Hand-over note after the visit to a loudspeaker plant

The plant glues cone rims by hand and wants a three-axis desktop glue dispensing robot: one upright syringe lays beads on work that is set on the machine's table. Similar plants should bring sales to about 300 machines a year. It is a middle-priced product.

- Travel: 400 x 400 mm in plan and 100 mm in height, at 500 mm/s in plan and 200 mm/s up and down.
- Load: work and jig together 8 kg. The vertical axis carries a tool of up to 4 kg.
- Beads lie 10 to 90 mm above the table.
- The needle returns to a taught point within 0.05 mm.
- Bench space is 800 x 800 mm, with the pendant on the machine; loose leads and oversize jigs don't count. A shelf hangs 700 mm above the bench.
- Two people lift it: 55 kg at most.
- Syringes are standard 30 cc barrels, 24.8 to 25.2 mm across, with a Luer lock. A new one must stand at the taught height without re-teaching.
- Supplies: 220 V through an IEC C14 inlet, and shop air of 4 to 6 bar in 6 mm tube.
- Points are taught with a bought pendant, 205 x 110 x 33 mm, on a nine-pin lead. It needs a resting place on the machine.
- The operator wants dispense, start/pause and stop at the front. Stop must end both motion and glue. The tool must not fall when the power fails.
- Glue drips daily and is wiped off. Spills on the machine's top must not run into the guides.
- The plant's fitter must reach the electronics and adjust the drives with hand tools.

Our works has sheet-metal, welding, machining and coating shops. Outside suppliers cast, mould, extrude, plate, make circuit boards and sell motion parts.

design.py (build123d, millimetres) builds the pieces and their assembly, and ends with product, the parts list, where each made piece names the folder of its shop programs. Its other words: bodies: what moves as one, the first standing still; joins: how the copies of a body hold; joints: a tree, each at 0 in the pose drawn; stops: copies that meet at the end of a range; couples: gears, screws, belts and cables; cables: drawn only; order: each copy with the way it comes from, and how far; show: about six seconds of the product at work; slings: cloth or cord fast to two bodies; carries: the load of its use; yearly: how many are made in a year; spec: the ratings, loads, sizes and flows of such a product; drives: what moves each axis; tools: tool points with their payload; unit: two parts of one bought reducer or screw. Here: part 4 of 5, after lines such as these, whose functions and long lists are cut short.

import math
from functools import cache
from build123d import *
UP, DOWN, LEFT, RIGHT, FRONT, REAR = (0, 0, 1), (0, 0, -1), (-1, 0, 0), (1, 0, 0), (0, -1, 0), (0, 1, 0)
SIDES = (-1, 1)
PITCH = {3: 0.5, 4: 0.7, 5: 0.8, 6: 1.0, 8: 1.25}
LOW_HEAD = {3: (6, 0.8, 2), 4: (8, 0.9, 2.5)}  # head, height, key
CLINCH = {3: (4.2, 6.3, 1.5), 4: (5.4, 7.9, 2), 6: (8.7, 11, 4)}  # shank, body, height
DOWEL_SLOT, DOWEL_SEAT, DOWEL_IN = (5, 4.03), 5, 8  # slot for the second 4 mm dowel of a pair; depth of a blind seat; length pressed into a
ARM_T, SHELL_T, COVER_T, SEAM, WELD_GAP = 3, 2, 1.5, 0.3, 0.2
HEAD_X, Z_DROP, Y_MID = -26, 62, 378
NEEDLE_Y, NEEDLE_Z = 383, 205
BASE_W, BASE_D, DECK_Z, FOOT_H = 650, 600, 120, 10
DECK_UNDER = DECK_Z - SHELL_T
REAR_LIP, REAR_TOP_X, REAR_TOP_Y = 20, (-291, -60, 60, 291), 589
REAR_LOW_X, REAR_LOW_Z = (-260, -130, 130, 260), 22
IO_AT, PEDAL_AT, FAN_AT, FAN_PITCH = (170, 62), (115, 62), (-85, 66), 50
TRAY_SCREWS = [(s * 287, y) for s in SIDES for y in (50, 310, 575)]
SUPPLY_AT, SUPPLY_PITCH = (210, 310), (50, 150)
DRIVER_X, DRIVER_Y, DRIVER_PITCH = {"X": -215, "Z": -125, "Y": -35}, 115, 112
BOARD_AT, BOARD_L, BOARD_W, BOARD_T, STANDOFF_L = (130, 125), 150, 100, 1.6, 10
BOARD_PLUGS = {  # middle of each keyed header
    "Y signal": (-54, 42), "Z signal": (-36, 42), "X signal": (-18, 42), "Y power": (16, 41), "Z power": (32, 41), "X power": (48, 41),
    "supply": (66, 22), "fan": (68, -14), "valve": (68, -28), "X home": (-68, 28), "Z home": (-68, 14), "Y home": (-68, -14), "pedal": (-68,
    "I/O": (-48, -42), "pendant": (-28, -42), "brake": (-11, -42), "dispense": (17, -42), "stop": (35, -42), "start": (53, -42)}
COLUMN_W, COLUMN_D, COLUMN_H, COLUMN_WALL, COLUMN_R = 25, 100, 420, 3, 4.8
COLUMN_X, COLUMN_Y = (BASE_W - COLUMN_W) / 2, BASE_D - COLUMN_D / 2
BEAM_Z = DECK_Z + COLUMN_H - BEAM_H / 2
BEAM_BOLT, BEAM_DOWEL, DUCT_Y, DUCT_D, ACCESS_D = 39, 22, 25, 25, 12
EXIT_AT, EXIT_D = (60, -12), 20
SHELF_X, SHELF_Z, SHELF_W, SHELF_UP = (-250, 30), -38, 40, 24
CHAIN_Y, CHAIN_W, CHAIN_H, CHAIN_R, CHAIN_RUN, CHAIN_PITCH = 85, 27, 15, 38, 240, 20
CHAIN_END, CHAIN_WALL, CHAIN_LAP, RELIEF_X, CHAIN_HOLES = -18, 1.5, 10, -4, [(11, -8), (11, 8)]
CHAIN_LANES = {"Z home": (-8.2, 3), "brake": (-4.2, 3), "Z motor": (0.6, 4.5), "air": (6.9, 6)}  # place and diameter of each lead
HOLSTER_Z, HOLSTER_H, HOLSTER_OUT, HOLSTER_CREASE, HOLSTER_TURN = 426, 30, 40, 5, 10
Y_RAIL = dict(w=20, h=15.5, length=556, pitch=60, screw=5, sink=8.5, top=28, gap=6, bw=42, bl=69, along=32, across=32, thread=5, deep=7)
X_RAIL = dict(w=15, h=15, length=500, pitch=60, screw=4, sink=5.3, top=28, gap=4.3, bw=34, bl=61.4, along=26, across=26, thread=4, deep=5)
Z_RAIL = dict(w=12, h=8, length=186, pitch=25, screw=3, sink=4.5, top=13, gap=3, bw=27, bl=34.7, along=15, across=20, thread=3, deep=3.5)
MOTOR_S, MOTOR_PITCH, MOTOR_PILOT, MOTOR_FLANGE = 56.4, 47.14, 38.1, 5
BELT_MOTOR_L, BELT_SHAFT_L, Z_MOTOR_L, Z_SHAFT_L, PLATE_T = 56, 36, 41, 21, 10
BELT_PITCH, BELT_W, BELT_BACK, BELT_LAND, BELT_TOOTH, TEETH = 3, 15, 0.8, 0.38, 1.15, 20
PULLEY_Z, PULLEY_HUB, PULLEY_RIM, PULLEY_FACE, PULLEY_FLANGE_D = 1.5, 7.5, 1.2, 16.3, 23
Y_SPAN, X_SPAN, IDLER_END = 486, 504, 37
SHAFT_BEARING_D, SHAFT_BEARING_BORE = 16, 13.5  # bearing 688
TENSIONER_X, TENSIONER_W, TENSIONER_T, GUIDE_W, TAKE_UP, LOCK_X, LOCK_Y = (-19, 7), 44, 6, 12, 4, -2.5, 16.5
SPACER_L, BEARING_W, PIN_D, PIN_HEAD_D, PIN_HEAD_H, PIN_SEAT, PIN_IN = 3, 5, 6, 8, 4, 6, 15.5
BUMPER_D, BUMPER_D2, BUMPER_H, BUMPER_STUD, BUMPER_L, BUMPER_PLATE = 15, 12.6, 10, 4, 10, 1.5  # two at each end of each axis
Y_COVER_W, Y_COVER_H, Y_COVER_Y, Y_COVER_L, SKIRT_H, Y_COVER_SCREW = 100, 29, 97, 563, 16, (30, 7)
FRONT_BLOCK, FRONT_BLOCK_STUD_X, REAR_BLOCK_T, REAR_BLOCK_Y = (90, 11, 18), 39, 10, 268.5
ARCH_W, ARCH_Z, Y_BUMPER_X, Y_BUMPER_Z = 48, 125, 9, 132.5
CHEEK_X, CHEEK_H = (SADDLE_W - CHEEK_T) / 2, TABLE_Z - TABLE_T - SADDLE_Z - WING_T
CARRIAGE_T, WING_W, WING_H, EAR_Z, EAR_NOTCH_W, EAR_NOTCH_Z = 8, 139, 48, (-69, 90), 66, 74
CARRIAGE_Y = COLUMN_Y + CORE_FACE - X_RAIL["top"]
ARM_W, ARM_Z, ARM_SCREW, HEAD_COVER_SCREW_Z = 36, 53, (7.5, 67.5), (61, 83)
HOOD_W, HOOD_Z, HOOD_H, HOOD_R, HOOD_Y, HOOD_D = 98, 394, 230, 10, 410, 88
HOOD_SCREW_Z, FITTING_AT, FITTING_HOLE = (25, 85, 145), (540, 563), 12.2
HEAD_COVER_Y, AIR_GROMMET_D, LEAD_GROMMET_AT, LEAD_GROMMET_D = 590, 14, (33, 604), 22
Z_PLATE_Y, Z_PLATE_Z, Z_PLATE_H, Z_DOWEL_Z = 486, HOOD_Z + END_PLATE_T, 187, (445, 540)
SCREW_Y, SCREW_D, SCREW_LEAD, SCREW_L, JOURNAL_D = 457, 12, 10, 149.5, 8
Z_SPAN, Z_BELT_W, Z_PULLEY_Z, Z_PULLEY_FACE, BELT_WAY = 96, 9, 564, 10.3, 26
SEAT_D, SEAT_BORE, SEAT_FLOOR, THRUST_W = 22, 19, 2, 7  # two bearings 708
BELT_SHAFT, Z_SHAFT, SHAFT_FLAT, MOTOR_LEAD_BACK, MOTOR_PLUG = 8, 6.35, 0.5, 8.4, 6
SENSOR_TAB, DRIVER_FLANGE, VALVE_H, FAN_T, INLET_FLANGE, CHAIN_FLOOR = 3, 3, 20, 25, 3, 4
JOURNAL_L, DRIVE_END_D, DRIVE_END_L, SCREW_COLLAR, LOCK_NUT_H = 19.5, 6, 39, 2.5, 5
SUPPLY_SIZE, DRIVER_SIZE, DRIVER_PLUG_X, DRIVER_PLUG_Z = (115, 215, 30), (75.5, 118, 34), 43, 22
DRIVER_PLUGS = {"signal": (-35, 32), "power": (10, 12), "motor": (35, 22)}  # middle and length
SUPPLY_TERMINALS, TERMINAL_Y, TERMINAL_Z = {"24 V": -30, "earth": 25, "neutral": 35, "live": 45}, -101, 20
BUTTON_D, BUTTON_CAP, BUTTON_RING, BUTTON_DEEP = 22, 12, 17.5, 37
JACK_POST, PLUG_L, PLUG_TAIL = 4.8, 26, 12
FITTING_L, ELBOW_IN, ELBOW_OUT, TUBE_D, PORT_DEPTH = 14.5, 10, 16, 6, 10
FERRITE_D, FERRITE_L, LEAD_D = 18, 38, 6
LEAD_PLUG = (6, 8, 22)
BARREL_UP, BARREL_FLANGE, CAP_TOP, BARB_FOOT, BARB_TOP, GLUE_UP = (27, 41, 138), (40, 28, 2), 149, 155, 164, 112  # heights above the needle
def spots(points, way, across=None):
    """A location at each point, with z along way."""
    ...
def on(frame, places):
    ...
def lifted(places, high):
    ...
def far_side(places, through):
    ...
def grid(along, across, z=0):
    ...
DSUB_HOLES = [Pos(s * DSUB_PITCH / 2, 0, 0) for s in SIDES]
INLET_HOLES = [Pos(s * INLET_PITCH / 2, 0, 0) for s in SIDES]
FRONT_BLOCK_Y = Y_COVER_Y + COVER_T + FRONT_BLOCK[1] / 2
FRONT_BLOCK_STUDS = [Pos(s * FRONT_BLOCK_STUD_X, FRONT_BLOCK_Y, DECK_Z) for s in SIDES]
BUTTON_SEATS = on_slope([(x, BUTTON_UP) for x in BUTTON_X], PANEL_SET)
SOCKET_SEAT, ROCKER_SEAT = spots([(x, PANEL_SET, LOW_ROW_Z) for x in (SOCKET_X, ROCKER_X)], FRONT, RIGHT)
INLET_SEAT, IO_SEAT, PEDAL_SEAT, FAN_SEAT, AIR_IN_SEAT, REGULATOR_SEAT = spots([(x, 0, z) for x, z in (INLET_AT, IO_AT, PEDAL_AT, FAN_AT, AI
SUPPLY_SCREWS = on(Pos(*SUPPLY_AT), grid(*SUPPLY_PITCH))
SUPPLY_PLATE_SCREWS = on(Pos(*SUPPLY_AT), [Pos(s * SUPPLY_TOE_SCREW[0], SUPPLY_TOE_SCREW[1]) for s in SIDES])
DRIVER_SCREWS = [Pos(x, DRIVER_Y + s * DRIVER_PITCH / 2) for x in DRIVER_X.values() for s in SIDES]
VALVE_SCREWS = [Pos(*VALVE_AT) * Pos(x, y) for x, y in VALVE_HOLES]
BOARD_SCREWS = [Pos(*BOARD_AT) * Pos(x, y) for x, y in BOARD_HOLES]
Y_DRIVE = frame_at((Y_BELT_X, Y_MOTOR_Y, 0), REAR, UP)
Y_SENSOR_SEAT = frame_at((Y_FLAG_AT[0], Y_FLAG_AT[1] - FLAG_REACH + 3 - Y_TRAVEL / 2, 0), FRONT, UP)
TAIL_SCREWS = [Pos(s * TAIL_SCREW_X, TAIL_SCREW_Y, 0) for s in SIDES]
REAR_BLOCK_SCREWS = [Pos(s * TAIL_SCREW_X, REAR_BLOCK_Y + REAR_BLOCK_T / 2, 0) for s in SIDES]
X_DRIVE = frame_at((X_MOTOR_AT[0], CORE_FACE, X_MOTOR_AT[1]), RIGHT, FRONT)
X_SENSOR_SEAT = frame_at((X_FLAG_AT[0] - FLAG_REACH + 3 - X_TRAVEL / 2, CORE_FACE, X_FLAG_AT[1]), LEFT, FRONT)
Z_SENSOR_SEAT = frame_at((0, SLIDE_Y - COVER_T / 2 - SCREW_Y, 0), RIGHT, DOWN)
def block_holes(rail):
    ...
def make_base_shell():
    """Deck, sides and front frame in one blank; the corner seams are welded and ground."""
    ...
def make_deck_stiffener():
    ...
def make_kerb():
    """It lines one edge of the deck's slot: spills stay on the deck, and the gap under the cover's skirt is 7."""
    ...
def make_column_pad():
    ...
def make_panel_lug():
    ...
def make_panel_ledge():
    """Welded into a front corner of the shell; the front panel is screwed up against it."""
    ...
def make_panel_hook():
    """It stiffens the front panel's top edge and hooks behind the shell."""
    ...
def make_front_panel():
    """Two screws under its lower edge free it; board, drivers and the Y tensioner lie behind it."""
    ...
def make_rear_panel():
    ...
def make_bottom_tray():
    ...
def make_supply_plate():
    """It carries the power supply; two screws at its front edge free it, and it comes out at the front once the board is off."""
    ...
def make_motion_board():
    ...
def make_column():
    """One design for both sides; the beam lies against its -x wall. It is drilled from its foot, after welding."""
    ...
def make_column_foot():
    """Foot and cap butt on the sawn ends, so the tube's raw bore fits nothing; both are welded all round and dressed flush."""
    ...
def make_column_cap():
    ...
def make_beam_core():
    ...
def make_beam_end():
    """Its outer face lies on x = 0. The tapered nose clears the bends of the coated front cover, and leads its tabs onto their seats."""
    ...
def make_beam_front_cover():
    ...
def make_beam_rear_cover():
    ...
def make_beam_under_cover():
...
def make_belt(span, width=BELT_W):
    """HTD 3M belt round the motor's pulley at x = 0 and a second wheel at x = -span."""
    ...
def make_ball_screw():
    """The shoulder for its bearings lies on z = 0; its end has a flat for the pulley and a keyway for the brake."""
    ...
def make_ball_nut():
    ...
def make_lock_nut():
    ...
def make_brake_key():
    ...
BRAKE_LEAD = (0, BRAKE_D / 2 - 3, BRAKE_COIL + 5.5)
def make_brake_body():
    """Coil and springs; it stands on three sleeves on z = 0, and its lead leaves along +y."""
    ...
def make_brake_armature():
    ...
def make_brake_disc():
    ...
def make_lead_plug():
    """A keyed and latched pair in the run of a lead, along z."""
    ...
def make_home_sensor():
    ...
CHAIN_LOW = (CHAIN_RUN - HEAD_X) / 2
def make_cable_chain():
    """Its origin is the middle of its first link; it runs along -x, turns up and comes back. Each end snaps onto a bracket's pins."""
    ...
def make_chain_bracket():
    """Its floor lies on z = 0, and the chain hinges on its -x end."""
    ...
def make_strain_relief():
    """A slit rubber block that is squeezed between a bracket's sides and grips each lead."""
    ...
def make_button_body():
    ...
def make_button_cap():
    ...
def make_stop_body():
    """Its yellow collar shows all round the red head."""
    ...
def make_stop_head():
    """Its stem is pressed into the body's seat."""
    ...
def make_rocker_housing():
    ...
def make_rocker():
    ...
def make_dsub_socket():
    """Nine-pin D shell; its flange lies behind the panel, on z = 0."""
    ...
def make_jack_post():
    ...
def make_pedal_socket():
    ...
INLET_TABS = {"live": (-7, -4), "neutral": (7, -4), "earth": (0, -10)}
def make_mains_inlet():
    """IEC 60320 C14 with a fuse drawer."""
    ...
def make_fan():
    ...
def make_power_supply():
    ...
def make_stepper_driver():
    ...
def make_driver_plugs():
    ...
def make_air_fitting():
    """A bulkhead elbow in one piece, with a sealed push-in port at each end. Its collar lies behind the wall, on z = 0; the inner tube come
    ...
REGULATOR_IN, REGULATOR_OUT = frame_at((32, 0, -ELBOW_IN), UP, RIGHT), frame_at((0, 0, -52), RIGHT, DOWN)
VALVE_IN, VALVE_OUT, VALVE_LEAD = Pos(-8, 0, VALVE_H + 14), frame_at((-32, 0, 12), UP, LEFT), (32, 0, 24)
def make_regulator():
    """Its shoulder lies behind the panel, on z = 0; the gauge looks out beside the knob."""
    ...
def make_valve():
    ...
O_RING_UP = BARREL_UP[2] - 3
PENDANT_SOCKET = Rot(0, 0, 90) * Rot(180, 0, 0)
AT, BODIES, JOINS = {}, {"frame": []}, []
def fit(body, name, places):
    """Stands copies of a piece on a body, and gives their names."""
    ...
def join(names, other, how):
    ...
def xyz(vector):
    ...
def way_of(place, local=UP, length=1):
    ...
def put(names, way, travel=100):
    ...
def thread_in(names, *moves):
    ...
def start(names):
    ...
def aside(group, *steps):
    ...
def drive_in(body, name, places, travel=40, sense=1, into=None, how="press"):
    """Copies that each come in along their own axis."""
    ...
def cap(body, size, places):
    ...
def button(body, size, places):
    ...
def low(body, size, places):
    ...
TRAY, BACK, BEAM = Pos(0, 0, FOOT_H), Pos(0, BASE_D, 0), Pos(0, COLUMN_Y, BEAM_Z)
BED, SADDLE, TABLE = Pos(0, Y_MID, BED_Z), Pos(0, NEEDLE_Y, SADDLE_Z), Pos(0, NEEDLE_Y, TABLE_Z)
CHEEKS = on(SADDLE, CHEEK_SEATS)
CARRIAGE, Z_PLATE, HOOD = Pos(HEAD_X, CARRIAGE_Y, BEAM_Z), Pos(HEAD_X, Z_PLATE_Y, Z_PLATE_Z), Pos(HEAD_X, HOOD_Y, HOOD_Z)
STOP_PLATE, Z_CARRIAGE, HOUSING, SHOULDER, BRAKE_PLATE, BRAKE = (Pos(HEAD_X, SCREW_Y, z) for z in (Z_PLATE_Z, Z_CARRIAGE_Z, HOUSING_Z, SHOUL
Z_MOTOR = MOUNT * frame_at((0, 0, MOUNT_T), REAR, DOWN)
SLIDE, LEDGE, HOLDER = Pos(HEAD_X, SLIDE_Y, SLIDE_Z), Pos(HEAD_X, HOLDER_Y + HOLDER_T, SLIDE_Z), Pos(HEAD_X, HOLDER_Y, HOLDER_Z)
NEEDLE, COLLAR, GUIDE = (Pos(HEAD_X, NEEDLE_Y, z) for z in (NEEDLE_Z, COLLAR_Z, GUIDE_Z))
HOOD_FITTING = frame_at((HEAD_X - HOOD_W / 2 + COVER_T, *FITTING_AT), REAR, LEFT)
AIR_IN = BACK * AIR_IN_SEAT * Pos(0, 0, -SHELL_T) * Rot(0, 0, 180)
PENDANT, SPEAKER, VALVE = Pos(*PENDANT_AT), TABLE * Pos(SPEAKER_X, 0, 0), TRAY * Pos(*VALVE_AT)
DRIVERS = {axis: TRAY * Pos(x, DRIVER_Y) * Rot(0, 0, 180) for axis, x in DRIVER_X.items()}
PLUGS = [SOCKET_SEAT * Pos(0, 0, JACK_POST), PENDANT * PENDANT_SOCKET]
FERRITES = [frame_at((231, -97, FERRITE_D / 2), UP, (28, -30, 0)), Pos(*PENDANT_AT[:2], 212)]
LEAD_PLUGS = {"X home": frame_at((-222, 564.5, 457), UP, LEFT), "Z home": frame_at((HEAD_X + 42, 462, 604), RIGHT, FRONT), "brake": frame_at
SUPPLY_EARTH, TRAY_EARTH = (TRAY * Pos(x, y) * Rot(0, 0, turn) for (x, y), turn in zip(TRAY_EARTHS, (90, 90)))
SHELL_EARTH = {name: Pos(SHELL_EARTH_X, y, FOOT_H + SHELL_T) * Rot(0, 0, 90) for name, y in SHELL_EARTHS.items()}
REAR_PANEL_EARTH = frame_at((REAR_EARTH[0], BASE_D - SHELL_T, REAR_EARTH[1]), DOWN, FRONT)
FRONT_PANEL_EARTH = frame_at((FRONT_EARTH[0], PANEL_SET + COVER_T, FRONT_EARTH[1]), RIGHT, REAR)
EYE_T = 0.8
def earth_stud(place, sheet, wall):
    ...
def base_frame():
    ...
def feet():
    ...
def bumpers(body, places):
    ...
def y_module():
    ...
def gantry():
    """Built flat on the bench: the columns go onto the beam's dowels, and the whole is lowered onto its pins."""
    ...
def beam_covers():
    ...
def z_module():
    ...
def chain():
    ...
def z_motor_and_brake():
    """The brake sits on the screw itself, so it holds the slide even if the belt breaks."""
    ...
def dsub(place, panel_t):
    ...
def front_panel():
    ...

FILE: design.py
def tray():
    under = TRAY * Pos(0, 0, -COVER_T)
    steps = start(fit("frame", "Bottom tray", TRAY)) + drive_in("frame", "Clinch nut M3", on(under, far_side(VALVE_SCREWS, 0)), into="Bottom tray-1")
    nuts = on(under, far_side(DRIVER_SCREWS + SUPPLY_PLATE_SCREWS, 0)) + spots([(x, BASE_D - SHELL_T - COVER_T, REAR_LOW_Z) for x in REAR_LOW_X], FRONT)
    steps += drive_in("frame", "Clinch nut M4", nuts, into="Bottom tray-1") + drive_in("frame", "Standoff", on(under, BOARD_SCREWS), sense=-1, into="Bottom tray-1")
    steps += earth_stud(SUPPLY_EARTH, "Bottom tray-1", COVER_T) + earth_stud(TRAY_EARTH, "Bottom tray-1", COVER_T)
    steps += aside("supply", start(fit("frame", "Supply plate", TRAY)), put(fit("frame", "Power supply", TRAY * Pos(*SUPPLY_AT, COVER_T)), UP),
                   button("frame", "M4x6", on(TRAY, far_side(SUPPLY_SCREWS, 0)))) + put(["@supply"], UP)
    steps += button("frame", "M4x6", on(TRAY, lifted(SUPPLY_PLATE_SCREWS, COVER_T)))
    for place in DRIVERS.values():
        steps += put(fit("frame", "Stepper driver", place) + fit("frame", "Driver plugs", place), UP)
    steps += cap("frame", "M4x8", on(TRAY, lifted(DRIVER_SCREWS, DRIVER_FLANGE)))
    steps += put(fit("frame", "Dispense valve", VALVE), UP) + cap("frame", "M3x25", on(TRAY, lifted(VALVE_SCREWS, VALVE_H)))
    steps += put(fit("frame", "Motion board", under * Pos(*BOARD_AT, STANDOFF_L)), UP) + button("frame", "M3x6", on(under, lifted(BOARD_SCREWS, STANDOFF_L + BOARD_T)))
    return aside("tray", steps) + put(["@tray"], DOWN) + button("frame", "M4x8", on(under, far_side([Pos(x, y) for x, y in TRAY_SCREWS], 0)))


def air_fitting(body, place, wall):
    return drive_in(body, "Air fitting", [place], 20, sense=-1) + drive_in(body, "Air fitting nut", [place * Pos(0, 0, wall)])


def rear_panel():
    fan_screws, inside = on(BACK * FAN_SEAT, grid(FAN_PITCH, FAN_PITCH)), Pos(0, 0, -SHELL_T)
    steps = start(fit("frame", "Rear panel", BACK)) + drive_in("frame", "Clinch nut M4", spots([(x, REAR_TOP_Y, DECK_UNDER - SHELL_T) for x in REAR_TOP_X], DOWN), into="Rear panel-1")
    steps += earth_stud(REAR_PANEL_EARTH, "Rear panel-1", SHELL_T)
    steps += drive_in("frame", "Clinch nut M3", on(BACK * INLET_SEAT, far_side(INLET_HOLES, SHELL_T)), into="Rear panel-1")
    steps += put(fit("frame", "Mains inlet", BACK * INLET_SEAT), REAR) + button("frame", "M3x8", on(BACK * INLET_SEAT, lifted(INLET_HOLES, INLET_FLANGE))) + dsub(BACK * IO_SEAT, SHELL_T)
    steps += drive_in("frame", "Pedal socket", [BACK * PEDAL_SEAT]) + drive_in("frame", "Pedal socket nut", far_side([BACK * PEDAL_SEAT], SHELL_T))
    steps += put(fit("frame", "Fan", BACK * FAN_SEAT * inside), FRONT) + button("frame", "M4x35", fan_screws) + drive_in("frame", "Flange nut", far_side(fan_screws, SHELL_T + FAN_T))
    steps += put(fit("frame", "Regulator", BACK * REGULATOR_SEAT * inside), FRONT) + drive_in("frame", "Regulator nut", [BACK * REGULATOR_SEAT]) + air_fitting("frame", AIR_IN, SHELL_T)
    steps = aside("rear panel", steps) + put(["@rear panel"], REAR, 150)
    return steps + button("frame", "M4x8", spots([(x, BASE_D, REAR_LOW_Z) for x in REAR_LOW_X], REAR)) + low("frame", "M4x8", [Pos(x, REAR_TOP_Y, DECK_Z) for x in REAR_TOP_X])


def y_cover_and_table():
    front, rear, cover = Pos(0, FRONT_BLOCK_Y, DECK_Z), BED * Pos(0, REAR_BLOCK_Y + REAR_BLOCK_T / 2, 0), Pos(0, Y_COVER_Y, DECK_Z)
    steps = aside("front block", start(fit("frame", "Y front block", front)), bumpers("frame", spots([(s * Y_BUMPER_X, FRONT_BLOCK_Y + FRONT_BLOCK[1] / 2, Y_BUMPER_Z) for s in SIDES], REAR)))
    steps += put(["@front block"], UP, 40) + drive_in("frame", "Flange nut", lifted(FRONT_BLOCK_STUDS, FRONT_BLOCK[2]))
    steps += aside("rear block", start(fit("frame", "Y rear block", rear)), bumpers("frame", spots([(s * Y_BUMPER_X, Y_MID + REAR_BLOCK_Y, Y_BUMPER_Z) for s in SIDES], FRONT)))
    steps += put(["@rear block"], REAR) + put(fit("frame", "Y tail", BED), REAR)
    steps += button("frame", "M4x10", on(BED, far_side(TAIL_SCREWS, PLATE_T + COVER_T))) + button("frame", "M4x20", on(BED, far_side(REAR_BLOCK_SCREWS, PLATE_T + COVER_T)))
    steps += thread_in(fit("frame", "Y cover", cover), (0, 0, 40), (0, -600, 0)) + button("frame", "M4x8", on(cover, Y_COVER_FRONT_SCREWS)) + low("frame", "M4x8", on(cover, Y_COVER_REAR_SCREWS))
    under, over = far_side(CHEEK_DOWELS, 0), lifted(CHEEK_DOWELS, CHEEK_H)
    for k, (place, dowels) in enumerate(zip(CHEEKS, (under + over, under))):
        cheek = fit("table", "Cheek", place)
        steps += aside(f"cheek {k + 1}", start(cheek), drive_in("table", "Dowel 4x12", on(place, lifted(dowels, -DOWEL_IN)), into=cheek[0])) + put([f"@cheek {k + 1}"], UP, 40)
    return steps + put(fit("table", "Table", TABLE), UP, 40) + drive_in("table", "Countersunk screw M4x35", on(TABLE, TABLE_SCREWS), 60)


def hood():
    steps = aside("hood", start(fit("head", "Hood", HOOD)), put(join(fit("head", "Hood lid", HOOD * Pos(0, 0, HOOD_H)), "Hood-1", "weld"), UP)) + put(["@hood"], FRONT, 120)
    cover = start(fit("head", "Head cover", HOOD)) + air_fitting("head", HOOD_FITTING, COVER_T)
    for name, (x, z) in (("Head grommet", AIR_GROMMET_AT), ("Lead grommet", LEAD_GROMMET_AT)):
        cover += drive_in("head", name, spots([(HEAD_X + x, HEAD_COVER_Y, z)], REAR), into="Head cover-1", how="snap")
    steps += aside("head cover", cover) + put(["@head cover"], UP)
    sides = [(Z_PLATE_Y + PLATE_T / 2, HOOD_Z + z) for z in HOOD_SCREW_Z] + [(CARRIAGE_Y - CARRIAGE_T / 2, BEAM_Z + z) for z in HEAD_COVER_SCREW_Z]
    return steps + low("head", "M3x8", [spots([(HEAD_X + s * HOOD_W / 2, y, z)], (s, 0, 0))[0] for s in SIDES for y, z in sides])


def syringe():
    steps = put(fit("slide", "Holder ledge", LEDGE), FRONT) + cap("slide", "M4x16", on(LEDGE, lifted(LEDGE_SCREWS, -4.5)))
    steps += aside("holder", start(fit("slide", "Syringe holder", HOLDER)), put(fit("slide", "Barrel clamp", COLLAR) + fit("slide", "Tip guide", GUIDE), FRONT),
                   cap("slide", "M3x12", on(HOLDER, COLLAR_SCREWS + GUIDE_SCREWS)))
    steps += put(["@holder"], FRONT) + cap("slide", "M4x12", on(HOLDER, lifted(HOLDER_SCREWS, -4.5)))
    filled = start(join(fit("slide", "Syringe barrel", NEEDLE), "Barrel clamp-1", "clamp")) + put(join(fit("slide", "Needle", NEEDLE), "Syringe barrel-1", "press"), DOWN)
    filled += put(fit("slide", "Glue", NEEDLE), UP, 120) + put(join(fit("slide", "Syringe piston", NEEDLE), "Syringe barrel-1", "press"), UP)
    filled += [{"put": fit("slide", "Adapter cap", NEEDLE) + fit("slide", "Adapter seal", NEEDLE * Pos(0, 0, O_RING_UP)),
                "turn": {"at": xyz(NEEDLE.position), "axis": UP, "angle": 90}, "from": UP, "travel": 30}]
    steps += aside("syringe", filled) + thread_in(["@syringe"], (0, 0, 130), (0, -80, 0))
    return steps + drive_in("slide", "Pinch screw", [COLLAR * PINCH_SCREW])


def pendant_and_work():
    holster = Pos(COLUMN_X, COLUMN_Y, HOLSTER_Z)
    steps = put(fit("frame", "Holster", holster), RIGHT) + button("frame", "M4x6", [holster * spots([(0, s * (COLUMN_D / 2 + COVER_T), 0)], (0, s, 0))[0] for s in SIDES])
    steps += put([name for part in ("case", "grip", "keys", "display") for name in fit("frame", f"Pendant {part}", PENDANT)], UP, 220)
    join(["Pendant grip-1"], "Holster-1", "rests")
    steps += drive_in("frame", "D plug", PLUGS) + put(fit("frame", "Ferrite", FERRITES), FRONT)
    join(["Loudspeaker frame-1"], "Table-1", "rests")
    return steps + put(fit("table", "Loudspeaker frame", SPEAKER) + fit("table", "Loudspeaker cone", SPEAKER), FRONT, 150)


ORDER = (base_frame() + y_module() + gantry() + feet() + beam_covers() + z_module() + chain() + z_motor_and_brake() + tray() + rear_panel() + front_panel()
         + y_cover_and_table() + hood() + syringe() + pendant_and_work())


# ---------------------------------------------------------------- wires and tubes

def on_bodies(path):
    """A body's name in a path says what the points after it ride on."""
    body = "frame"
    for item in path:
        if isinstance(item, str):
            body = item
        else:
            yield body, Vector(item)


def laid(d, finish, *path):
    """Straight runs between corners that are rounded to a little over three diameters."""
    corners = list(on_bodies(path))
    ways = [(b - a).normalized() for (_, a), (_, b) in zip(corners, corners[1:])]
    through = [(*corners[0], ways[0])]
    for (body, corner), before, after in zip(corners[1:], ways, ways[1:]):
        run = max(1.5, 3.2 * d * math.tan(math.radians(before.get_angle(after) / 2)))
        through += [(body, corner - before * run, before), (body, corner + after * run, after)]
    through += [(*corners[-1], ways[-1])]
    apart = through[:1] + [b for a, b in zip(through, through[1:]) if (b[1] - a[1]).length > 2]
    return {"d": d, "finish": finish, "through": [[body, xyz(point), xyz(way)] for body, point, way in apart]}


def hung(d, finish, first, last, *path):
    """A free curve through its points, leaving along first and arriving along last."""
    points = list(on_bodies(path))
    ways = [first] + [((b - a) / (b - a).length ** 2 + (c - b) / (c - b).length ** 2).normalized() for (_, a), (_, b), (_, c) in zip(points, points[1:], points[2:])] + [last]
    return {"d": d, "finish": finish, "through": [[body, xyz(point), xyz(way)] for (body, point), way in zip(points, ways)]}


def twin(*path):
    """A red and a black wire side by side."""
    return [laid(1.6, finish, *[Vector(point) + Vector(s, s, s) * 0.6 for point in path]) for s, finish in zip(SIDES, ("red plastic", "black plastic"))]


def above(point, z):
    return point[0], point[1], z


def header(name, z):
    """From a header of the board up to the height of its run."""
    x, y = (a + b for a, b in zip(BOARD_AT, BOARD_PLUGS[name]))
    return [(x, y, FOOT_H - COVER_T + STANDOFF_L + BOARD_T), (x, y, z)]


def driver_plug(axis, name, z):
    x, y = DRIVER_X[axis] - DRIVER_PLUG_X, DRIVER_Y - DRIVER_PLUGS[name][0]
    return [(x, y, z), (x, y, FOOT_H + DRIVER_PLUG_Z)]


def terminal(name, z, back=0):
    x, y = SUPPLY_AT[0] + SUPPLY_TERMINALS[name], SUPPLY_AT[1] + TERMINAL_Y + back
    return [(x, y, z), (x, y, FOOT_H + COVER_T + TERMINAL_Z)]


def out_of(place, point, local, run):
    """Leaves a point of a placed unit along one of its own axes."""
    first = (place * Pos(*point)).position
    return [first, first + Vector(way_of(place, local, run))]


def to_driver(axis, name, d, finish, lane_y, z):
    up, down = header(f"{axis} {name}", z), driver_plug(axis, name, z)
    return laid(d, finish, *up, (up[0][0], lane_y, z), (down[0][0], lane_y, z), *down)


def riser(x, y, z, duct_y, duct_z):
    """Up the left column from a run at z, and into the beam; x, y and duct_y, duct_z are the lead's place in the bundle."""
    foot, top = (x - COLUMN_X, COLUMN_Y + y), (x - COLUMN_X, COLUMN_Y + DUCT_Y + duct_y)
    return [above(foot, z), above(foot, DECK_Z + 60), above(top, DECK_Z + 220), above(top, BEAM_Z + duct_z)]

def through_chain(x, z, lead, rise):
    """From the beam's grommet along the chain, and up behind the head."""
    x, z, y = EXIT_AT[0] + x, BEAM_Z + EXIT_AT[1] + z, COLUMN_Y + CHAIN_Y + CHAIN_LANES[lead][0]
    low, turn = BEAM_Z + SHELF_Z + CHAIN_H / 2, CHAIN_END - CHAIN_LOW
    reach = CHAIN_R * math.tan(math.radians(15))
    loop = [(turn - math.hypot(CHAIN_R, reach) * math.sin(math.radians(a)), y, low + CHAIN_R - math.hypot(CHAIN_R, reach) * math.cos(math.radians(a))) for a in range(15, 180, 30)]
    return [(x, COLUMN_Y + DUCT_Y, z), (x, y, z), (22, y, low), *loop, "head", (HEAD_X + rise, y, low + 2 * CHAIN_R)]


GREY, BLACK, AIR, EARTH = "grey rubber", "black rubber", "#4f9fe0 plastic", "#9ab52a plastic"
X_MOTOR_PLUG = (-MOTOR_S / 2 - MOTOR_PLUG, 0, MOTOR_LEAD_BACK - BELT_MOTOR_L - PLATE_T)
X_SENSOR_WIRE = out_of(BEAM * X_SENSOR_SEAT, (0, -2, 0), DOWN, 19.5)
Y_SENSOR_WIRE = out_of(BED * Y_SENSOR_SEAT, (0, 0, 0), DOWN, 60)
Z_SENSOR_WIRE = out_of(BRAKE_PLATE * Z_SENSOR_SEAT, (0, 0, 0), DOWN, 17)
Z_MOTOR_WIRE = out_of(Z_MOTOR, (-MOTOR_S / 2 - MOTOR_PLUG, 0, MOTOR_LEAD_BACK - Z_MOTOR_L), LEFT, 17)
BRAKE_WIRE = out_of(BRAKE, BRAKE_LEAD, REAR, 17)
ELBOW_PORT = (ELBOW_OUT - PORT_DEPTH, 0, -ELBOW_IN)


def in_syringe(up):
    return xyz((NEEDLE * Pos(0, 0, up)).position)


def in_head(*points):
    return [(HEAD_X + x, y, z) for x, y, z in points]


def to_plug(name, side):
    """Into one half of a plug that lies in a lead's run."""
    return [(LEAD_PLUGS[name] * Pos(0, 0, side * (LEAD_PLUG[2] / 2 + run))).position for run in (4, -6)]


def inlet_tab(name, run=30):
    return out_of(BACK * INLET_SEAT, (*INLET_TABS[name], -32), DOWN, run)


def rocker_tab(x, run):
    return out_of(ROCKER_SEAT, (x, 0, -20), DOWN, run)


def from_eye(place, run=14):
    return out_of(place, (17, 0, 2.2), RIGHT, run)


def to_button(k):
    return out_of(BUTTON_SEATS[k], (0, 0, -BUTTON_DEEP), DOWN, 12)[::-1]


# The leads in the column are drawn in with their crimped contacts bare, which then clip into the plugs' housings. Those to the panels and the tray lie in service loops.
CABLES = [
    laid(2.6, "brown plastic", *inlet_tab("live"), (273, 450, 50), (273, 60, 50), (251, 60, 56), (251, 130, 56), (232, 130, 44), *rocker_tab(7, 25)[::-1]),
    laid(2.6, "brown plastic", *rocker_tab(0, 170), (243, 190, 22), (243, 70, 22), (263, 70, 22), (263, 170, 46), *terminal("live", 46)),
    laid(2.6, "blue plastic", *inlet_tab("neutral"), (245, 450, 50), *terminal("neutral", 50, 2)),
    laid(2.6, "blue plastic", *rocker_tab(-7, 123), (218, 143, 66), (218, 80, 66), (242, 80, 66), (245, 170, 44), *terminal("neutral", 44, -2)),
    laid(2.6, EARTH, *inlet_tab("earth", 14), (285, 510, 36), *from_eye(SHELL_EARTH["inlet"], 10)[::-1]),
    laid(2.6, EARTH, *from_eye(SUPPLY_EARTH), (228, 481, 24), (235, 426, 46), *terminal("earth", 46)),
    laid(2.6, EARTH, *from_eye(SHELL_EARTH["tray"]), (280, 420, 22), (270, 575, 14), (215, 575, 14), (215, 440, 14), (197, 440, 14), (200, 560, 14), *from_eye(TRAY_EARTH, 63)[::-1]),
    laid(2.6, EARTH, *from_eye(SHELL_EARTH["rear panel"]), (294, 580, 28), *from_eye(REAR_PANEL_EARTH)[::-1]),
    laid(2.6, EARTH, *from_eye(SHELL_EARTH["front panel"], 80), (312, 247, 20), (312, 60, 30), (300, 30, 30), (300, 5, 30), from_eye(FRONT_PANEL_EARTH * Pos(0, 0, EYE_T))[0]),
    laid(5, "red plastic", *header("supply", 50), *terminal("24 V", 50)),
    *[to_driver(axis, "signal", 4, GREY, 218 + 6 * k, 49) for k, axis in enumerate("YZX")],
    *[to_driver(axis, "power", 4.5, "red plastic", 218 + 6 * k, 55) for k, axis in enumerate("YZX")],
    laid(4.5, BLACK, *driver_plug("Y", "motor", 53)[::-1], (14, 80, 53), (14, 120, 13), (14, 460, 13), *out_of(BED * Y_DRIVE, X_MOTOR_PLUG, LEFT, 24)[::-1]),
    laid(4.5, BLACK, *driver_plug("X", "motor", 48)[::-1], (-280, 110, 48), (-280, 480, 48), (-280, 525, 30), (-280, 553.7, 30), *riser(-2.5, 3.7, 30, 4.5, 4),
         (163, 579.5, 494), *out_of(BEAM * X_DRIVE, X_MOTOR_PLUG, LEFT, 16)[::-1]),
    laid(4.5, BLACK, *driver_plug("Z", "motor", 54)[::-1], (-272, 80, 54), (-272, 553.7, 54), *riser(2.5, 3.7, 54, 4.5, -2),
         (0, 579.5, 488), *through_chain(-3.4, -1.5, "Z motor", 35), *in_head((35, 635.6, 608.5), (35, 502, 609)), *Z_MOTOR_WIRE[::-1]),
    laid(3, "red plastic", *header("brake", 40), (128, 120, 36), (128, 190, 24), (110, 256, 24), (-264, 256, 24), (-264, 480, 42), (-264, 550.75, 42), *riser(0, 0.75, 42, 0, -6),
         (0, 575, 484), *through_chain(2.6, 4.2, "brake", 35), *in_head((35, 630.8, 603.5), (35, 575, 603.5)), *to_plug("brake", -1)),
    laid(3, "red plastic", "head", *BRAKE_WIRE, *in_head((34.5, 494, 601)), *to_plug("brake", 1)),
    laid(3, GREY, *header("Y home", 36), (16, 170, 36), (8, 196, 36), *Y_SENSOR_WIRE[::-1]),
    laid(3, GREY, *header("X home", 42), (40, 175, 42), (40, 244, 42), (-307.5, 244, 42), *riser(5, -0.6, 50, -5.5, -4),
         (-180, 569.5, 486), (-180, 564.5, 457), *to_plug("X home", -1)),
    laid(3, GREY, *X_SENSOR_WIRE, *to_plug("X home", 1)),
    laid(3, GREY, *header("Z home", 42), (34, 167, 42), (34, 238, 42), (-317.5, 238, 42), *riser(-5, -0.6, 50, -0.5, 6), (0, 574.5, 496), *through_chain(-1, 4, "Z home", 35),
         *in_head((35, 626.8, 599.5), (35, 582, 599.5), (42, 556, 600)), *to_plug("Z home", -1)),
    laid(3, GREY, "head", *Z_SENSOR_WIRE, above((HEAD_X + 42, Z_SENSOR_WIRE[1].Y), 604), *to_plug("Z home", 1)),
    laid(3, GREY, *header("dispense", 66), (147, 142, 66), (112, 142, 66), *to_button(0)),
    laid(3, GREY, *header("stop", 76), (156, 142, 76), (178, 142, 76), (174, 90, 60), *to_button(1)),
    laid(3, GREY, *header("start", 62), (186, 140, 62), (210, 140, 62), (210, 95, 54), *to_button(2)),
    laid(5, GREY, *header("pendant", 48), (102, 140, 48), (70, 140, 62), (70, 68, 62), (76, 60, 28), (134, 60, 28), *out_of(SOCKET_SEAT, (0, 0, -COVER_T - 12), DOWN, 36)[::-1]),
    laid(5, GREY, *header("I/O", 46), (38, 83, 46), (38, 125, 13), (38, 430, 13), (150, 430, 13), *out_of(BACK * IO_SEAT, (0, 0, -SHELL_T - 12), DOWN, 60)[::-1]),
    laid(3, GREY, *header("pedal", 46), (28, 97, 46), (28, 135, 12), (28, 440, 12), (115, 440, 12), *out_of(BACK * PEDAL_SEAT, (0, 0, -15), DOWN, 50)[::-1]),
    *twin(*header("fan", 44), (136, 111, 44), (136, 440, 44), (-30, 440, 44), (-30, 585, 44), (FAN_AT[0] + 30, 585, 44)),
    *twin(*header("valve", 48), (130, 97, 48), (130, 433, 48), (-128, 433, 48), *out_of(VALVE, VALVE_LEAD, UP, 14)[::-1]),
    laid(TUBE_D, AIR, (AIR_IN * Pos(*ELBOW_PORT)).position, (BACK * REGULATOR_SEAT * Pos(0, 0, -SHELL_T) * REGULATOR_IN * Pos(0, 0, -8)).position),
    laid(TUBE_D, AIR, *out_of(BACK * REGULATOR_SEAT * Pos(0, 0, -SHELL_T) * REGULATOR_OUT, (0, 0, -8), UP, 34), *out_of(VALVE * VALVE_IN, (0, 0, -8), UP, 44)[::-1]),
    laid(TUBE_D, AIR, *out_of(VALVE * VALVE_OUT, (0, 0, -8), UP, 50), (-262, 546.2, 22), *riser(0, -3.8, 22, -4, 2), (0, 571, 492), *through_chain(3, -1.5, "air", 44),
         *in_head((44, 641.9, 580)), *out_of(HOOD_FITTING, ELBOW_PORT, RIGHT, 95.9)[::-1]),
    hung(TUBE_D, "clear", LEFT, DOWN, "head", (HOOD_FITTING * Pos(0, 0, COVER_T + FITTING_L - PORT_DEPTH)).position, (-90, 540, 563), (-110, 533, 561), (-130, 509, 551), (-143, 474, 531), (-154, 440, 492), (-154, 430, 420),
         (-138, 430, 378), (-130, 420, 349), (-139, 398, 338), (-161, 380, 352), (-179, 374, 380), (-181, 380, 407), (-169, 398, 421), (-151, 414, 405), (-140, 420, 368), (-139, 420, 313), (-139, 420, 277),
         (-138, 400, 257), (-137, 380, 277), (-134, 378, 313), "slide", (-124, 378, 348), (-99, 380, 383), (-64, 382, 396), (-35, NEEDLE_Y, 387), in_syringe(BARB_TOP + 2), in_syringe(BARB_FOOT)),
    hung(LEAD_D, BLACK, FRONT, UP, (PLUGS[0] * Pos(0, 0, PLUG_L + PLUG_TAIL)).position, (178, -62, 24), (206, -72, 10), *[(FERRITES[0] * Pos(0, 0, s * FERRITE_L / 2)).position for s in SIDES],
         (253, -118, 9), (276, -116, 8), (296, -92, 6), (316, -56, 3), (351, -7, 3), (388, 42, 3), (421, 153, 3), (458, 320, 3), (453, 366, 3), (434, 406, 3), (416, 460, 9), (395, 518, 38), (368, 543, 82), (345, 550, 140),
         *[(FERRITES[1] * Pos(0, 0, s * FERRITE_L / 2)).position for s in SIDES], (PLUGS[1] * Pos(0, 0, PLUG_L + PLUG_TAIL)).position),
]


# ---------------------------------------------------------------- the list of pieces

def made(name, material, finish):
    return {"folder": name.lower().replace(" ", "_"), "material": material, "finish": finish}


def bought(name, material, finish, grams, **more):
    return {"bought": name, "material": material, "finish": finish, "grams": grams, **more}


def thread(male, d, first, last, pitch=None):
    return {"male": male, "d": d, "pitch": pitch or PITCH[d], "from": xyz(first), "to": xyz(last)}


def tapped(places, size, depth):
    return [thread(False, size, place.position, (place * Pos(0, 0, -depth)).position) for place in places]


def guide_set(axis, rail, name, rail_grams, block_grams):
    return {f"{axis} rail": bought(name, "bearing steel", "ground steel", rail_grams),
            f"{axis} guide block": bought(name, "bearing steel", "ground steel", block_grams, threads=tapped(block_holes(rail), rail["thread"], rail["deep"]))}


def button_set(name, kind, ring):
    return {name: bought(kind, "stainless steel 304", "stainless steel", 20, threads=[thread(True, 19, (0, 0, 0), (0, 0, -16), 1)]),
            f"{name} ring": bought(kind, "pc", ring, 0.3), f"{name} cap": bought(kind, "stainless steel 304", "stainless steel", 3.6)}


PALE, BLUE, SHEET, ALUMINIUM = "#c4c1bd paint", "#0a559a paint", "steel DC01", "aluminium 6061-T6"
MADE = [
    (SHEET, PALE, ["Base shell", "Deck stiffener", "Panel lug", "Panel ledge", "Kerb", "Rear panel", "Column cap", "Beam rear cover", "Beam under cover", "Chain shelf", "Holster", "Y cover", "Y tail", "Hood", "Hood lid", "Head cover"]),
    (SHEET, BLUE, ["Front panel", "Panel hook", "Beam front cover"]),
    (SHEET, "zinc steel", ["Home flag", "Z flag", "Chain arm", "Bearing retainer", "Belt clamp"]),
    ("galvanised steel DX51D", "zinc steel", ["Bottom tray", "Supply plate"]),
    ("mild steel S235", PALE, ["Column", "Column foot", "Column pad"]),
    ("mild steel S235", "zinc steel", ["Z stop plate"]),
    ("mild steel S235", "ground steel", ["Brake plate"]),
    ("aluminium 6063-T6", "aluminium", ["Beam core"]),
    (ALUMINIUM, "anodised aluminium", ["Beam end", "Tensioner", "Pulley bracket", "Belt anchor", "Y bed", "Y front block", "Y rear block", "Saddle", "Cheek", "Table", "X carriage", "Bridge", "Z back plate",
                                       "Z motor mount", "Screw housing", "Z carriage", "Z slide", "Holder ledge", "Syringe holder", "Barrel clamp", "Tip guide"]),
    ("stainless steel 303", "stainless steel", ["Idler spacer"]),
    ("alloy steel 42CrMo4", "blackened steel", ["Idler pin"]),
    ("FR4", "green plastic", ["Motion board"]),
]
STANDARDS = {"Cap screw": "ISO4762", "Button screw": "ISO7380", "Countersunk screw": "ISO10642", "Set screw": "ISO4026", "Dowel": "ISO2338", "Clinch nut": "CLINCH"}
STANDARD = {name: f"{STANDARDS[kind]} {size}" for name in AT for kind, _, size in [name.rpartition(" ")] if kind in STANDARDS}
STANDARD |= {"Jack screw": "ISO4762 M4x25", "Jack bolt": "ISO4017 M4x25", "Pinch screw": "ISO4762 M4x20", "Standoff": f"STANDOFF M3x{STANDOFF_L}", "Earth stud": "STUD M4x10", "Deck stud": "STUD M4x25",
             "Idler bearing inner": "BEARING 686", "Idler bearing outer": "BEARING 686", "Shaft bearing inner": "BEARING 688", "Shaft bearing outer": "BEARING 688"}
BELT_MOTOR, Z_STEPPER = "stepper motor NEMA 23, 56 long, shaft 8 x 36, 1.2 N m, 2.8 A", "stepper motor NEMA 23, 41 long, 0.55 N m, 2.8 A"
BALL_SCREW, DRIVER = "ball screw and nut 12 x 10, thread 147 long, 3 kN", "stepper driver 20 to 50 V, 4.2 A, with plug-in terminals"
ROCKER, CHAIN = "mains rocker switch with red lamp, 21 x 15, 6 A 250 V", "cable chain 12 x 24, radius 38, with end brackets"
EMERGENCY_STOP = "emergency-stop button 19 mm, latching, red mushroom head 30, yellow collar 45, 5 A, normally closed"
TEACH, ADAPTER, WORK = "teach pendant 5 V 1 W, RS-232", "syringe adapter 30 cc with NBR seal, barbed for a 6 x 4 hose", "oval loudspeaker, the work piece"
THRUST_PAIR = "angular contact ball bearing 708, 8 x 22 x 7, 30 deg, 3.3 kN, matched back to back with 60 N preload"
SPRING_BRAKE, STUD_BUMPER = "spring-applied brake 0.5 N m, 24 V, bore 6, 46 x 25", "rubber foot with stud 15 x 10, M4 x 10, 9 kg"
BOUGHT = {
    **guide_set("Y", Y_RAIL, "profile rail and two carriages 20, low, 556 long, 10.3 kN", 1150, 240),
    **guide_set("X", X_RAIL, "profile rail and carriage 15, standard, 500 long, 11.4 kN", 725, 180),
    **guide_set("Z", Z_RAIL, "profile rail and two carriages miniature 12, standard, 186 long, 2.84 kN", 121, 34),
    "Belt motor stator": bought(BELT_MOTOR, "electrical steel", "black paint", 530), "Belt motor rotor": bought(BELT_MOTOR, "steel", "bright steel", 170),
    "Z motor stator": bought(Z_STEPPER, "electrical steel", "black paint", 350), "Z motor rotor": bought(Z_STEPPER, "steel", "bright steel", 100),
    **{name: bought(f"timing pulley HTD 3M, 20 teeth, {width} mm belt, bore {shaft}, hub 16 tapped M4", "aluminium 6061", "aluminium", grams, threads=tapped(lifted(set_screws(shaft), 0.4), 4, 3.9))
       for name, width, shaft, grams in (("Pulley", BELT_W, BELT_SHAFT, 13), ("Z motor pulley", Z_BELT_W, Z_SHAFT, 11), ("Z screw pulley", Z_BELT_W, DRIVE_END_D, 11))},
    "Idler": bought("toothed idler HTD 3M, 20 teeth, 15 mm belt, bore 13", "aluminium 6061", "aluminium", 6),
    **{f"{axis} belt": bought(f"timing belt round-tooth 3 mm, 15 wide, steel cords, 450 N, open, {2 * span + TEETH * BELT_PITCH} long", "rubber", BLACK, 38, flexible=True)
       for axis, span in (("X", X_SPAN), ("Y", Y_SPAN))},
    "Z belt": bought(f"timing belt round-tooth 3 mm, {Z_BELT_W} wide, endless, {2 * Z_SPAN + TEETH * BELT_PITCH} long", "rubber", BLACK, 6, flexible=True),
    "Ball screw": bought(BALL_SCREW, "bearing steel", "bright steel", 142, threads=[thread(True, JOURNAL_D, (0, 0, 2 * THRUST_W - 1), (0, 0, JOURNAL_L), 1)]),
    "Ball nut": bought(BALL_SCREW, "bearing steel", "grey steel", 110),
    "Lock nut": bought("self-locking bearing nut M8x1", "steel", "blackened steel", 4, threads=[thread(False, JOURNAL_D, (0, 0, 0), (0, 0, LOCK_NUT_H), 1)]),
    "Screw bearing inner": bought(THRUST_PAIR, "bearing steel", "ground steel", 4), "Screw bearing outer": bought(THRUST_PAIR, "bearing steel", "ground steel", 8),
    "Brake body": bought(SPRING_BRAKE, "mild steel S235", "zinc steel", 148), "Brake armature": bought(SPRING_BRAKE, "mild steel S235", "grey steel", 29),
    "Brake disc": bought(SPRING_BRAKE, "steel hub, aluminium disc with linings", "dark grey paint", 13),
    "Brake key": bought("parallel key DIN6885 A 2 x 2 x 8, steel C45", "steel C45", "bright steel", 0.24),
    "Lead plug": bought("in-line plug and socket, keyed and latched, 3 ways, 2 mm pitch, 2 A", "pa66", "black plastic", 1),
    "Home sensor": bought("slotted optical sensor 24 V 0.5 W, NPN, with lead", "pbt", "black plastic", 4),
    "Bumper": bought(STUD_BUMPER, "rubber", BLACK, 1.53), "Bumper stud": bought(STUD_BUMPER, "zinc steel", "zinc steel", 2.39, threads=[thread(True, BUMPER_STUD, (0, 0, 0), (0, 0, BUMPER_L))]),
    "Diamond pin": bought("diamond locating pin 5 x 16, shank s6, hardened and ground", "steel", "ground steel", 2),
    "Bed shim": bought("slotted laminated shim 20 x 20 for M6, 1 thick, peels in layers of 0.05", "stainless steel 304", "stainless steel", 2.5),
    "Lock screw": bought("cap screw M4x16 with captive washer, class 8.8", "steel, class 8.8", "blackened steel", 2.4, threads=[thread(True, 4, (0, 0, 0), (0, 0, -15.2))]),
    **{f"Low screw M{size}x8": bought(f"ultra-low head socket screw M{size}x8, head {head} x {high}", "stainless steel 304", "stainless steel", grams, threads=[thread(True, size, (0, 0, 0), (0, 0, -8))])
       for (size, (head, high, _)), grams in zip(LOW_HEAD.items(), (0.5, 1))},
    "Rubber foot": bought("rubber foot 30 x 10, screw hole M6, 25 kg", "rubber", BLACK, 9),
    "Hole plug": bought("hole plug 12 mm, flat head 15.5, panel 0.8 to 3.2", "pa66", "#c4c1bd plastic", 0.6),
    "Cable bush": bought("flanged push-in cable bush for a 15 mm hole, bore 13.7, 20 long", "pa66", "black plastic", 0.8),
    "Flange nut": bought("serrated flange nut M4, class 8, zinc plated", "steel, class 8", "zinc steel", 1.5, threads=[thread(False, 4, (0, 0, 0), (0, 0, 4.6))]),
    "Beam grommet": bought("rubber grommet for a 20 mm hole, 20 x 15, 1.5 mm panel", "rubber", BLACK, 1.8),
    "Head grommet": bought("rubber grommet for a 14 mm hole, 14 x 10, 1.5 mm panel", "rubber", BLACK, 1.1),
    "Lead grommet": bought("rubber grommet for a 22 mm hole, 22 x 18, 1.5 mm panel", "rubber", BLACK, 1.9),
    "Duct grommet": bought("rubber grommet for a 25 mm hole, 25 x 21, 3 mm panel", "rubber", BLACK, 2.4),
    "Cable chain": bought(CHAIN, "pa66", "black plastic", 70, flexible=True),
    "Chain bracket": bought(CHAIN, "pa66", "black plastic", 7),
    "Strain relief": bought("slit strain relief block for a cable chain 24 wide, leads 3 to 6", "rubber", BLACK, 1),
    "Weld stud": bought("earthing weld stud M4x10, contact flange 9", "steel", "copper", 1.3, threads=[thread(True, 4, (0, 0, -0.8), (0, 0, -10))]),
    **button_set("Green button", "panel push button 19 mm, momentary, flush, 5 A, lit 24 V", "#35e04a plastic"),
    "Stop button": bought(EMERGENCY_STOP, "pa66", "#f2c500 plastic", 18, threads=[thread(True, 19, (0, 0, 0), (0, 0, -16), 1)]),
    "Stop button head": bought(EMERGENCY_STOP, "pa66", "red plastic", 8),
    "Button nut": bought("panel nut M19x1", "nickel brass", "nickel", 4, threads=[thread(False, 19, (0, 0, 0), (0, 0, 3), 1)]),
    "Rocker housing": bought(ROCKER, "pa66", "black plastic", 3.2), "Rocker": bought(ROCKER, "pc", "red plastic", 1.1),
    "D socket": bought("D-sub socket, 9 pins, solder cups, 5 A", "steel", "nickel", 8, threads=tapped(DSUB_HOLES, 3, 3)),
    "Jack post": bought("D-sub jack post M3", "nickel brass", "nickel", 0.8, threads=[thread(True, 3, (0, 0, 0), (0, 0, -5)), thread(False, 3, (0, 0, JACK_POST), (0, 0, JACK_POST - 4))]),
    "D plug": bought("moulded D-sub plug, 9 pins, with thumb screws", "pvc", "#14205a plastic", 22, threads=[thread(True, 3, p.position, (p * Pos(0, 0, -3.2)).position) for p in DSUB_HOLES]),
    "Ferrite": bought("moulded cable ferrite 18 x 38", "ferrite", "black plastic", 22),
    "Pedal socket": bought("circular panel socket 12 mm, 2 pins, 5 A", "zinc", "nickel", 6, threads=[thread(True, 12, (0, 0, 0), (0, 0, -10), 1)]),
    "Pedal socket nut": bought("panel nut M12x1", "nickel brass", "nickel", 2, threads=[thread(False, 12, (0, 0, 0), (0, 0, 2.5), 1)]),
    "Mains inlet": bought("IEC appliance inlet C14, 10 A, with fuse T4A 5 x 20, screwed, 4.8 mm tabs", "pa66", "black plastic", 18),
    "Ring terminal": bought("ring terminal for M4, 1.5 mm2", "copper", "tin", 0.8),
    "Fan": bought("axial fan 60 x 60 x 25, 24 V 2 W, 38 m3/h", "pbt", "black plastic", 60),
    "Power supply": bought("switch-mode power supply 24 V 350 W, 14.6 A, in a case of 215 x 115 x 30", "aluminium", "aluminium", 760, threads=tapped(far_side(grid(*SUPPLY_PITCH), 0), 4, 5.5)),
    "Stepper driver": bought(DRIVER, "aluminium", "black paint", 215), "Driver plugs": bought(DRIVER, "pa66", "green plastic", 15),
    "Dispense valve": bought("direct-acting solenoid valve 3/2 with suck-back ejector, 24 V 4 W, 6 mm tube, 8 bar", "aluminium", "aluminium", 110),
    "Regulator": bought("air pressure regulator with gauge, 0.1 to 7 bar, 6 mm tube", "aluminium", "dark grey paint", 240, threads=[thread(True, 20, (0, 0, 0), (0, 0, 10), 1)]),
    "Regulator nut": bought("panel nut M20x1", "nickel brass", "nickel", 7, threads=[thread(False, 20, (0, 0, 0), (0, 0, 4), 1)]),
    "Air fitting": bought("push-in bulkhead elbow M12x1, 6 mm tube at both ends, 10 bar", "nickel brass", "nickel", 22, threads=[thread(True, 12, (0, 0, 0), (0, 0, COVER_T + FITTING_L - 4.5), 1)]),
    "Air fitting nut": bought("bulkhead nut M12x1, 14 across flats", "nickel brass", "nickel", 2, threads=[thread(False, 12, (0, 0, 0), (0, 0, 4), 1)]),
    "Syringe barrel": bought("dispensing barrel 30 cc, 24.8 to 25.2 across, Luer lock, 7 bar", "pp", "clear", 10),
    "Syringe piston": bought("wiper piston 30 cc", "pe", "white plastic", 1.2),
    "Needle": bought("dispensing needle, Luer lock, 1.2 bore", "stainless steel 304", "stainless steel", 2),
    "Glue": bought("loudspeaker glue, 28 cc", "resin", "#cfc4a6 plastic", 30, prop=True),
    "Adapter cap": bought(ADAPTER, "pom", "#12693a plastic", 14), "Adapter seal": bought(ADAPTER, "rubber NBR", BLACK, 0.3),
    "Pendant case": bought(TEACH, "abs", "#c9c6c4 plastic", 380, threads=tapped(on(PENDANT_SOCKET, DSUB_HOLES), 3, 4)),
    "Pendant grip": bought(TEACH, "abs", "#2a1c4e plastic", 18), "Pendant keys": bought(TEACH, "pet", "#3a4a7a plastic", 8), "Pendant display": bought(TEACH, "glass", "dark grey plastic", 10),
    "Loudspeaker frame": bought(WORK, "steel", "zinc steel", 85, prop=True), "Loudspeaker cone": bought(WORK, "card", "black plastic", 10, prop=True),
}
PIECES = {name: made(name, material, finish) for material, finish, names in MADE for name in names} | {name: {"bought": kind} for name, kind in STANDARD.items()} | BOUGHT
PIECES["Idler pin"]["threads"] = [thread(True, 5, (0, 0, -PIN_RELIEF), (0, 0, -PIN_IN))]
PIECES["Tensioner"]["threads"] = tapped([Pos(0, 0, -PIN_SEAT_DEPTH)], 5, PLATE_T + TENSIONER_T - PIN_SEAT_DEPTH)
for name in PIECES:
    if name.startswith(("Button screw", "Countersunk screw")):
        PIECES[name]["finish"] = "stainless steel"


def placed(name, part=None):
    """Every copy of a piece; a screw or dowel is built from its name."""
    if part is None:
        standard, size = STANDARD[name].split()
        sizes = [int(n) for n in size.lstrip("M").split("x")]
        part = make_dowel(*sizes) if standard == "ISO2338" else make_screw(standard, *sizes)
    return [place * part for place in AT[name]]


if __name__ == "__main__":
    assembly = Compound(children=[
        *placed("Base shell", make_base_shell()),  # Base shell
        *placed("Panel lug", make_panel_lug()),  # Panel lug
        *placed("Panel ledge", make_panel_ledge()),  # Panel ledge
        *placed("Kerb", make_kerb()),  # Kerb
        *placed("Deck stiffener", make_deck_stiffener()),  # Deck stiffener
        *placed("Column pad", make_column_pad()),  # Column pad
        *placed("Clinch nut M6", make_clinch_nut(6)),  # Clinch nut M6
        *placed("Clinch nut M4", make_clinch_nut(4)),  # Clinch nut M4
        *placed("Deck stud", make_clinch_stud(25)),  # Deck stud
        *placed("Earth stud", make_clinch_stud(10)),  # Earth stud
        *placed("Ring terminal", make_ring_terminal()),  # Ring terminal
        *placed("Flange nut", make_flange_nut()),  # Flange nut
        *placed("Rubber foot", make_rubber_foot()),  # Rubber foot
        *placed("Bed shim", make_bed_shim()),  # Bed shim
        *placed("Diamond pin", make_diamond_pin()),  # Diamond pin
        *placed("Y bed", make_y_bed()),  # Y bed
        *placed("Belt motor stator", make_stator(BELT_MOTOR_L, BELT_SHAFT)),  # Belt motor stator
        *placed("Belt motor rotor", make_rotor(BELT_MOTOR_L, BELT_SHAFT, BELT_SHAFT_L, (3, PLATE_T + PULLEY_Z + 2))),  # Belt motor rotor
        *placed("Pulley", make_pulley(PULLEY_H, BELT_SHAFT)),  # Pulley
        *placed("Pulley bracket", make_pulley_bracket()),  # Pulley bracket
        *placed("Shaft bearing inner", make_ring(BELT_SHAFT, 10.6, BEARING_W)),  # Shaft bearing inner
        *placed("Shaft bearing outer", make_ring(10.7, SHAFT_BEARING_D, BEARING_W)),  # Shaft bearing outer
        *placed("Tensioner", make_tensioner()),  # Tensioner
        *placed("Idler spacer", make_idler_spacer()),  # Idler spacer
        *placed("Idler", make_idler()),  # Idler
        *placed("Idler bearing inner", make_ring(PIN_D, 8.2, BEARING_W)),  # Idler bearing inner
        *placed("Idler bearing outer", make_ring(8.3, 13, BEARING_W)),  # Idler bearing outer
        *placed("Idler pin", make_idler_pin()),  # Idler pin
        *placed("Lock screw", make_lock_screw()),  # Lock screw
        *placed("Y belt", make_belt(Y_SPAN)),  # Y belt
        *placed("Belt anchor", make_belt_anchor()),  # Belt anchor
        *placed("Belt clamp", make_belt_clamp()),  # Belt clamp
        *placed("Jack bolt", make_jack_bolt()),  # Jack bolt
        *placed("Y rail", make_rail(Y_RAIL)),  # Y rail
        *placed("Y guide block", make_guide_block(Y_RAIL)),  # Y guide block
        *placed("Home sensor", make_home_sensor()),  # Home sensor
        *placed("Saddle", make_saddle()),  # Saddle
        *placed("Home flag", make_home_flag()),  # Home flag
        *placed("Column", make_column()),  # Column
        *placed("Column foot", make_column_foot()),  # Column foot
        *placed("Column cap", make_column_cap()),  # Column cap
        *placed("Cable bush", make_cable_bush()),  # Cable bush
        *placed("Duct grommet", make_grommet(DUCT_D, 21, COLUMN_WALL)),  # Duct grommet
        *placed("Beam core", make_beam_core()),  # Beam core
        *placed("X belt", make_belt(X_SPAN)),  # X belt
        *placed("X rail", make_rail(X_RAIL)),  # X rail
        *placed("X guide block", make_guide_block(X_RAIL)),  # X guide block
        *placed("X carriage", make_x_carriage()),  # X carriage
        *placed("Beam end", make_beam_end()),  # Beam end
        *placed("Bumper", make_bumper_foot()),  # Bumper
        *placed("Bumper stud", make_bumper_stud()),  # Bumper stud
        *placed("Hole plug", make_hole_plug()),  # Hole plug
        *placed("Beam front cover", make_beam_front_cover()),  # Beam front cover
        *placed("Low screw M4x8", make_screw("low", 4, 8)),  # Low screw M4x8
        *placed("Beam rear cover", make_beam_rear_cover()),  # Beam rear cover
        *placed("Chain shelf", make_chain_shelf()),  # Chain shelf
        *placed("Clinch nut M3", make_clinch_nut(3)),  # Clinch nut M3
        *placed("Chain bracket", make_chain_bracket()),  # Chain bracket
        *placed("Strain relief", make_strain_relief()),  # Strain relief
        *placed("Beam grommet", make_grommet(EXIT_D, 15)),  # Beam grommet
        *placed("Beam under cover", make_beam_under_cover()),  # Beam under cover
        *placed("Screw housing", make_screw_housing()),  # Screw housing
        *placed("Screw bearing inner", make_ring(JOURNAL_D, 14.9, THRUST_W)),  # Screw bearing inner
        *placed("Screw bearing outer", make_ring(15, SEAT_D, THRUST_W)),  # Screw bearing outer
        *placed("Bearing retainer", make_bearing_retainer()),  # Bearing retainer
        *placed("Z carriage", make_z_carriage()),  # Z carriage
        *placed("Ball screw", make_ball_screw()),  # Ball screw
        *placed("Ball nut", make_ball_nut()),  # Ball nut
        *placed("Lock nut", make_lock_nut()),  # Lock nut
        *placed("Z back plate", make_z_back_plate()),  # Z back plate
        *placed("Z rail", make_rail(Z_RAIL)),  # Z rail
        *placed("Z guide block", make_guide_block(Z_RAIL)),  # Z guide block
        *placed("Z stop plate", make_z_stop_plate()),  # Z stop plate
        *placed("Z screw pulley", make_pulley(Z_PULLEY_H, DRIVE_END_D)),  # Z screw pulley
        *placed("Z motor pulley", make_pulley(Z_PULLEY_H, Z_SHAFT)),  # Z motor pulley
        *placed("Z belt", make_belt(Z_SPAN, Z_BELT_W)),  # Z belt
        *placed("Z motor mount", make_z_motor_mount()),  # Z motor mount
        *placed("Z motor stator", make_stator(Z_MOTOR_L, Z_SHAFT)),  # Z motor stator

        *placed("Z motor rotor", make_rotor(Z_MOTOR_L, Z_SHAFT, Z_SHAFT_L, (5, Z_SHAFT_L))),  # Z motor rotor
        *placed("Z slide", make_z_slide()),  # Z slide
        *placed("Z flag", make_z_flag()),  # Z flag
        *placed("Brake plate", make_brake_plate()),  # Brake plate
        *placed("Brake key", make_brake_key()),  # Brake key
        *placed("Brake body", make_brake_body()),  # Brake body
        *placed("Brake armature", make_brake_armature()),  # Brake armature
        *placed("Brake disc", make_brake_disc()),  # Brake disc
        *placed("Lead plug", make_lead_plug()),  # Lead plug
        *placed("Bridge", make_bridge()),  # Bridge
        *placed("Front panel", make_front_panel()),  # Front panel
        *placed("Panel hook", make_panel_hook()),  # Panel hook
        *placed("Weld stud", make_weld_stud()),  # Weld stud
        *placed("Green button", make_button_body()),  # Green button
        *placed("Green button ring", make_ring(BUTTON_CAP, BUTTON_RING, 2.5)),  # Green button ring
        *placed("Green button cap", make_button_cap()),  # Green button cap
        *placed("Button nut", make_nut(19, 22, 3)),  # Button nut
        *placed("Stop button", make_stop_body()),  # Stop button
        *placed("Stop button head", make_stop_head()),  # Stop button head
        *placed("Rocker housing", make_rocker_housing()),  # Rocker housing
        *placed("Rocker", make_rocker()),  # Rocker
        *placed("D socket", make_dsub_socket()),  # D socket
        *placed("Jack post", make_jack_post()),  # Jack post
        *placed("Bottom tray", make_bottom_tray()),  # Bottom tray
        *placed("Supply plate", make_supply_plate()),  # Supply plate
        *placed("Standoff", make_ring(3, CLINCH[3][0], STANDOFF_L)),  # Standoff
        *placed("Power supply", make_power_supply()),  # Power supply
        *placed("Stepper driver", make_stepper_driver()),  # Stepper driver
        *placed("Driver plugs", make_driver_plugs()),  # Driver plugs
        *placed("Dispense valve", make_valve()),  # Dispense valve
        *placed("Motion board", make_motion_board()),  # Motion board
        *placed("Rear panel", make_rear_panel()),  # Rear panel
        *placed("Mains inlet", make_mains_inlet()),  # Mains inlet
        *placed("Pedal socket", make_pedal_socket()),  # Pedal socket
        *placed("Pedal socket nut", make_nut(12, 15, 2.5)),  # Pedal socket nut
        *placed("Fan", make_fan()),  # Fan
        *placed("Regulator", make_regulator()),  # Regulator
        *placed("Regulator nut", make_nut(20, 24, 4)),  # Regulator nut
        *placed("Air fitting", make_air_fitting()),  # Air fitting
        *placed("Air fitting nut", make_nut(12, 14, 4)),  # Air fitting nut
        *placed("Y front block", make_y_front_block()),  # Y front block
        *placed("Y rear block", make_y_rear_block()),  # Y rear block
        *placed("Y tail", make_y_tail()),  # Y tail
        *placed("Y cover", make_y_cover()),  # Y cover
        *placed("Cheek", make_cheek()),  # Cheek
        *placed("Table", make_table()),  # Table
        *placed("Chain arm", make_chain_arm()),  # Chain arm
        *placed("Cable chain", make_cable_chain()),  # Cable chain
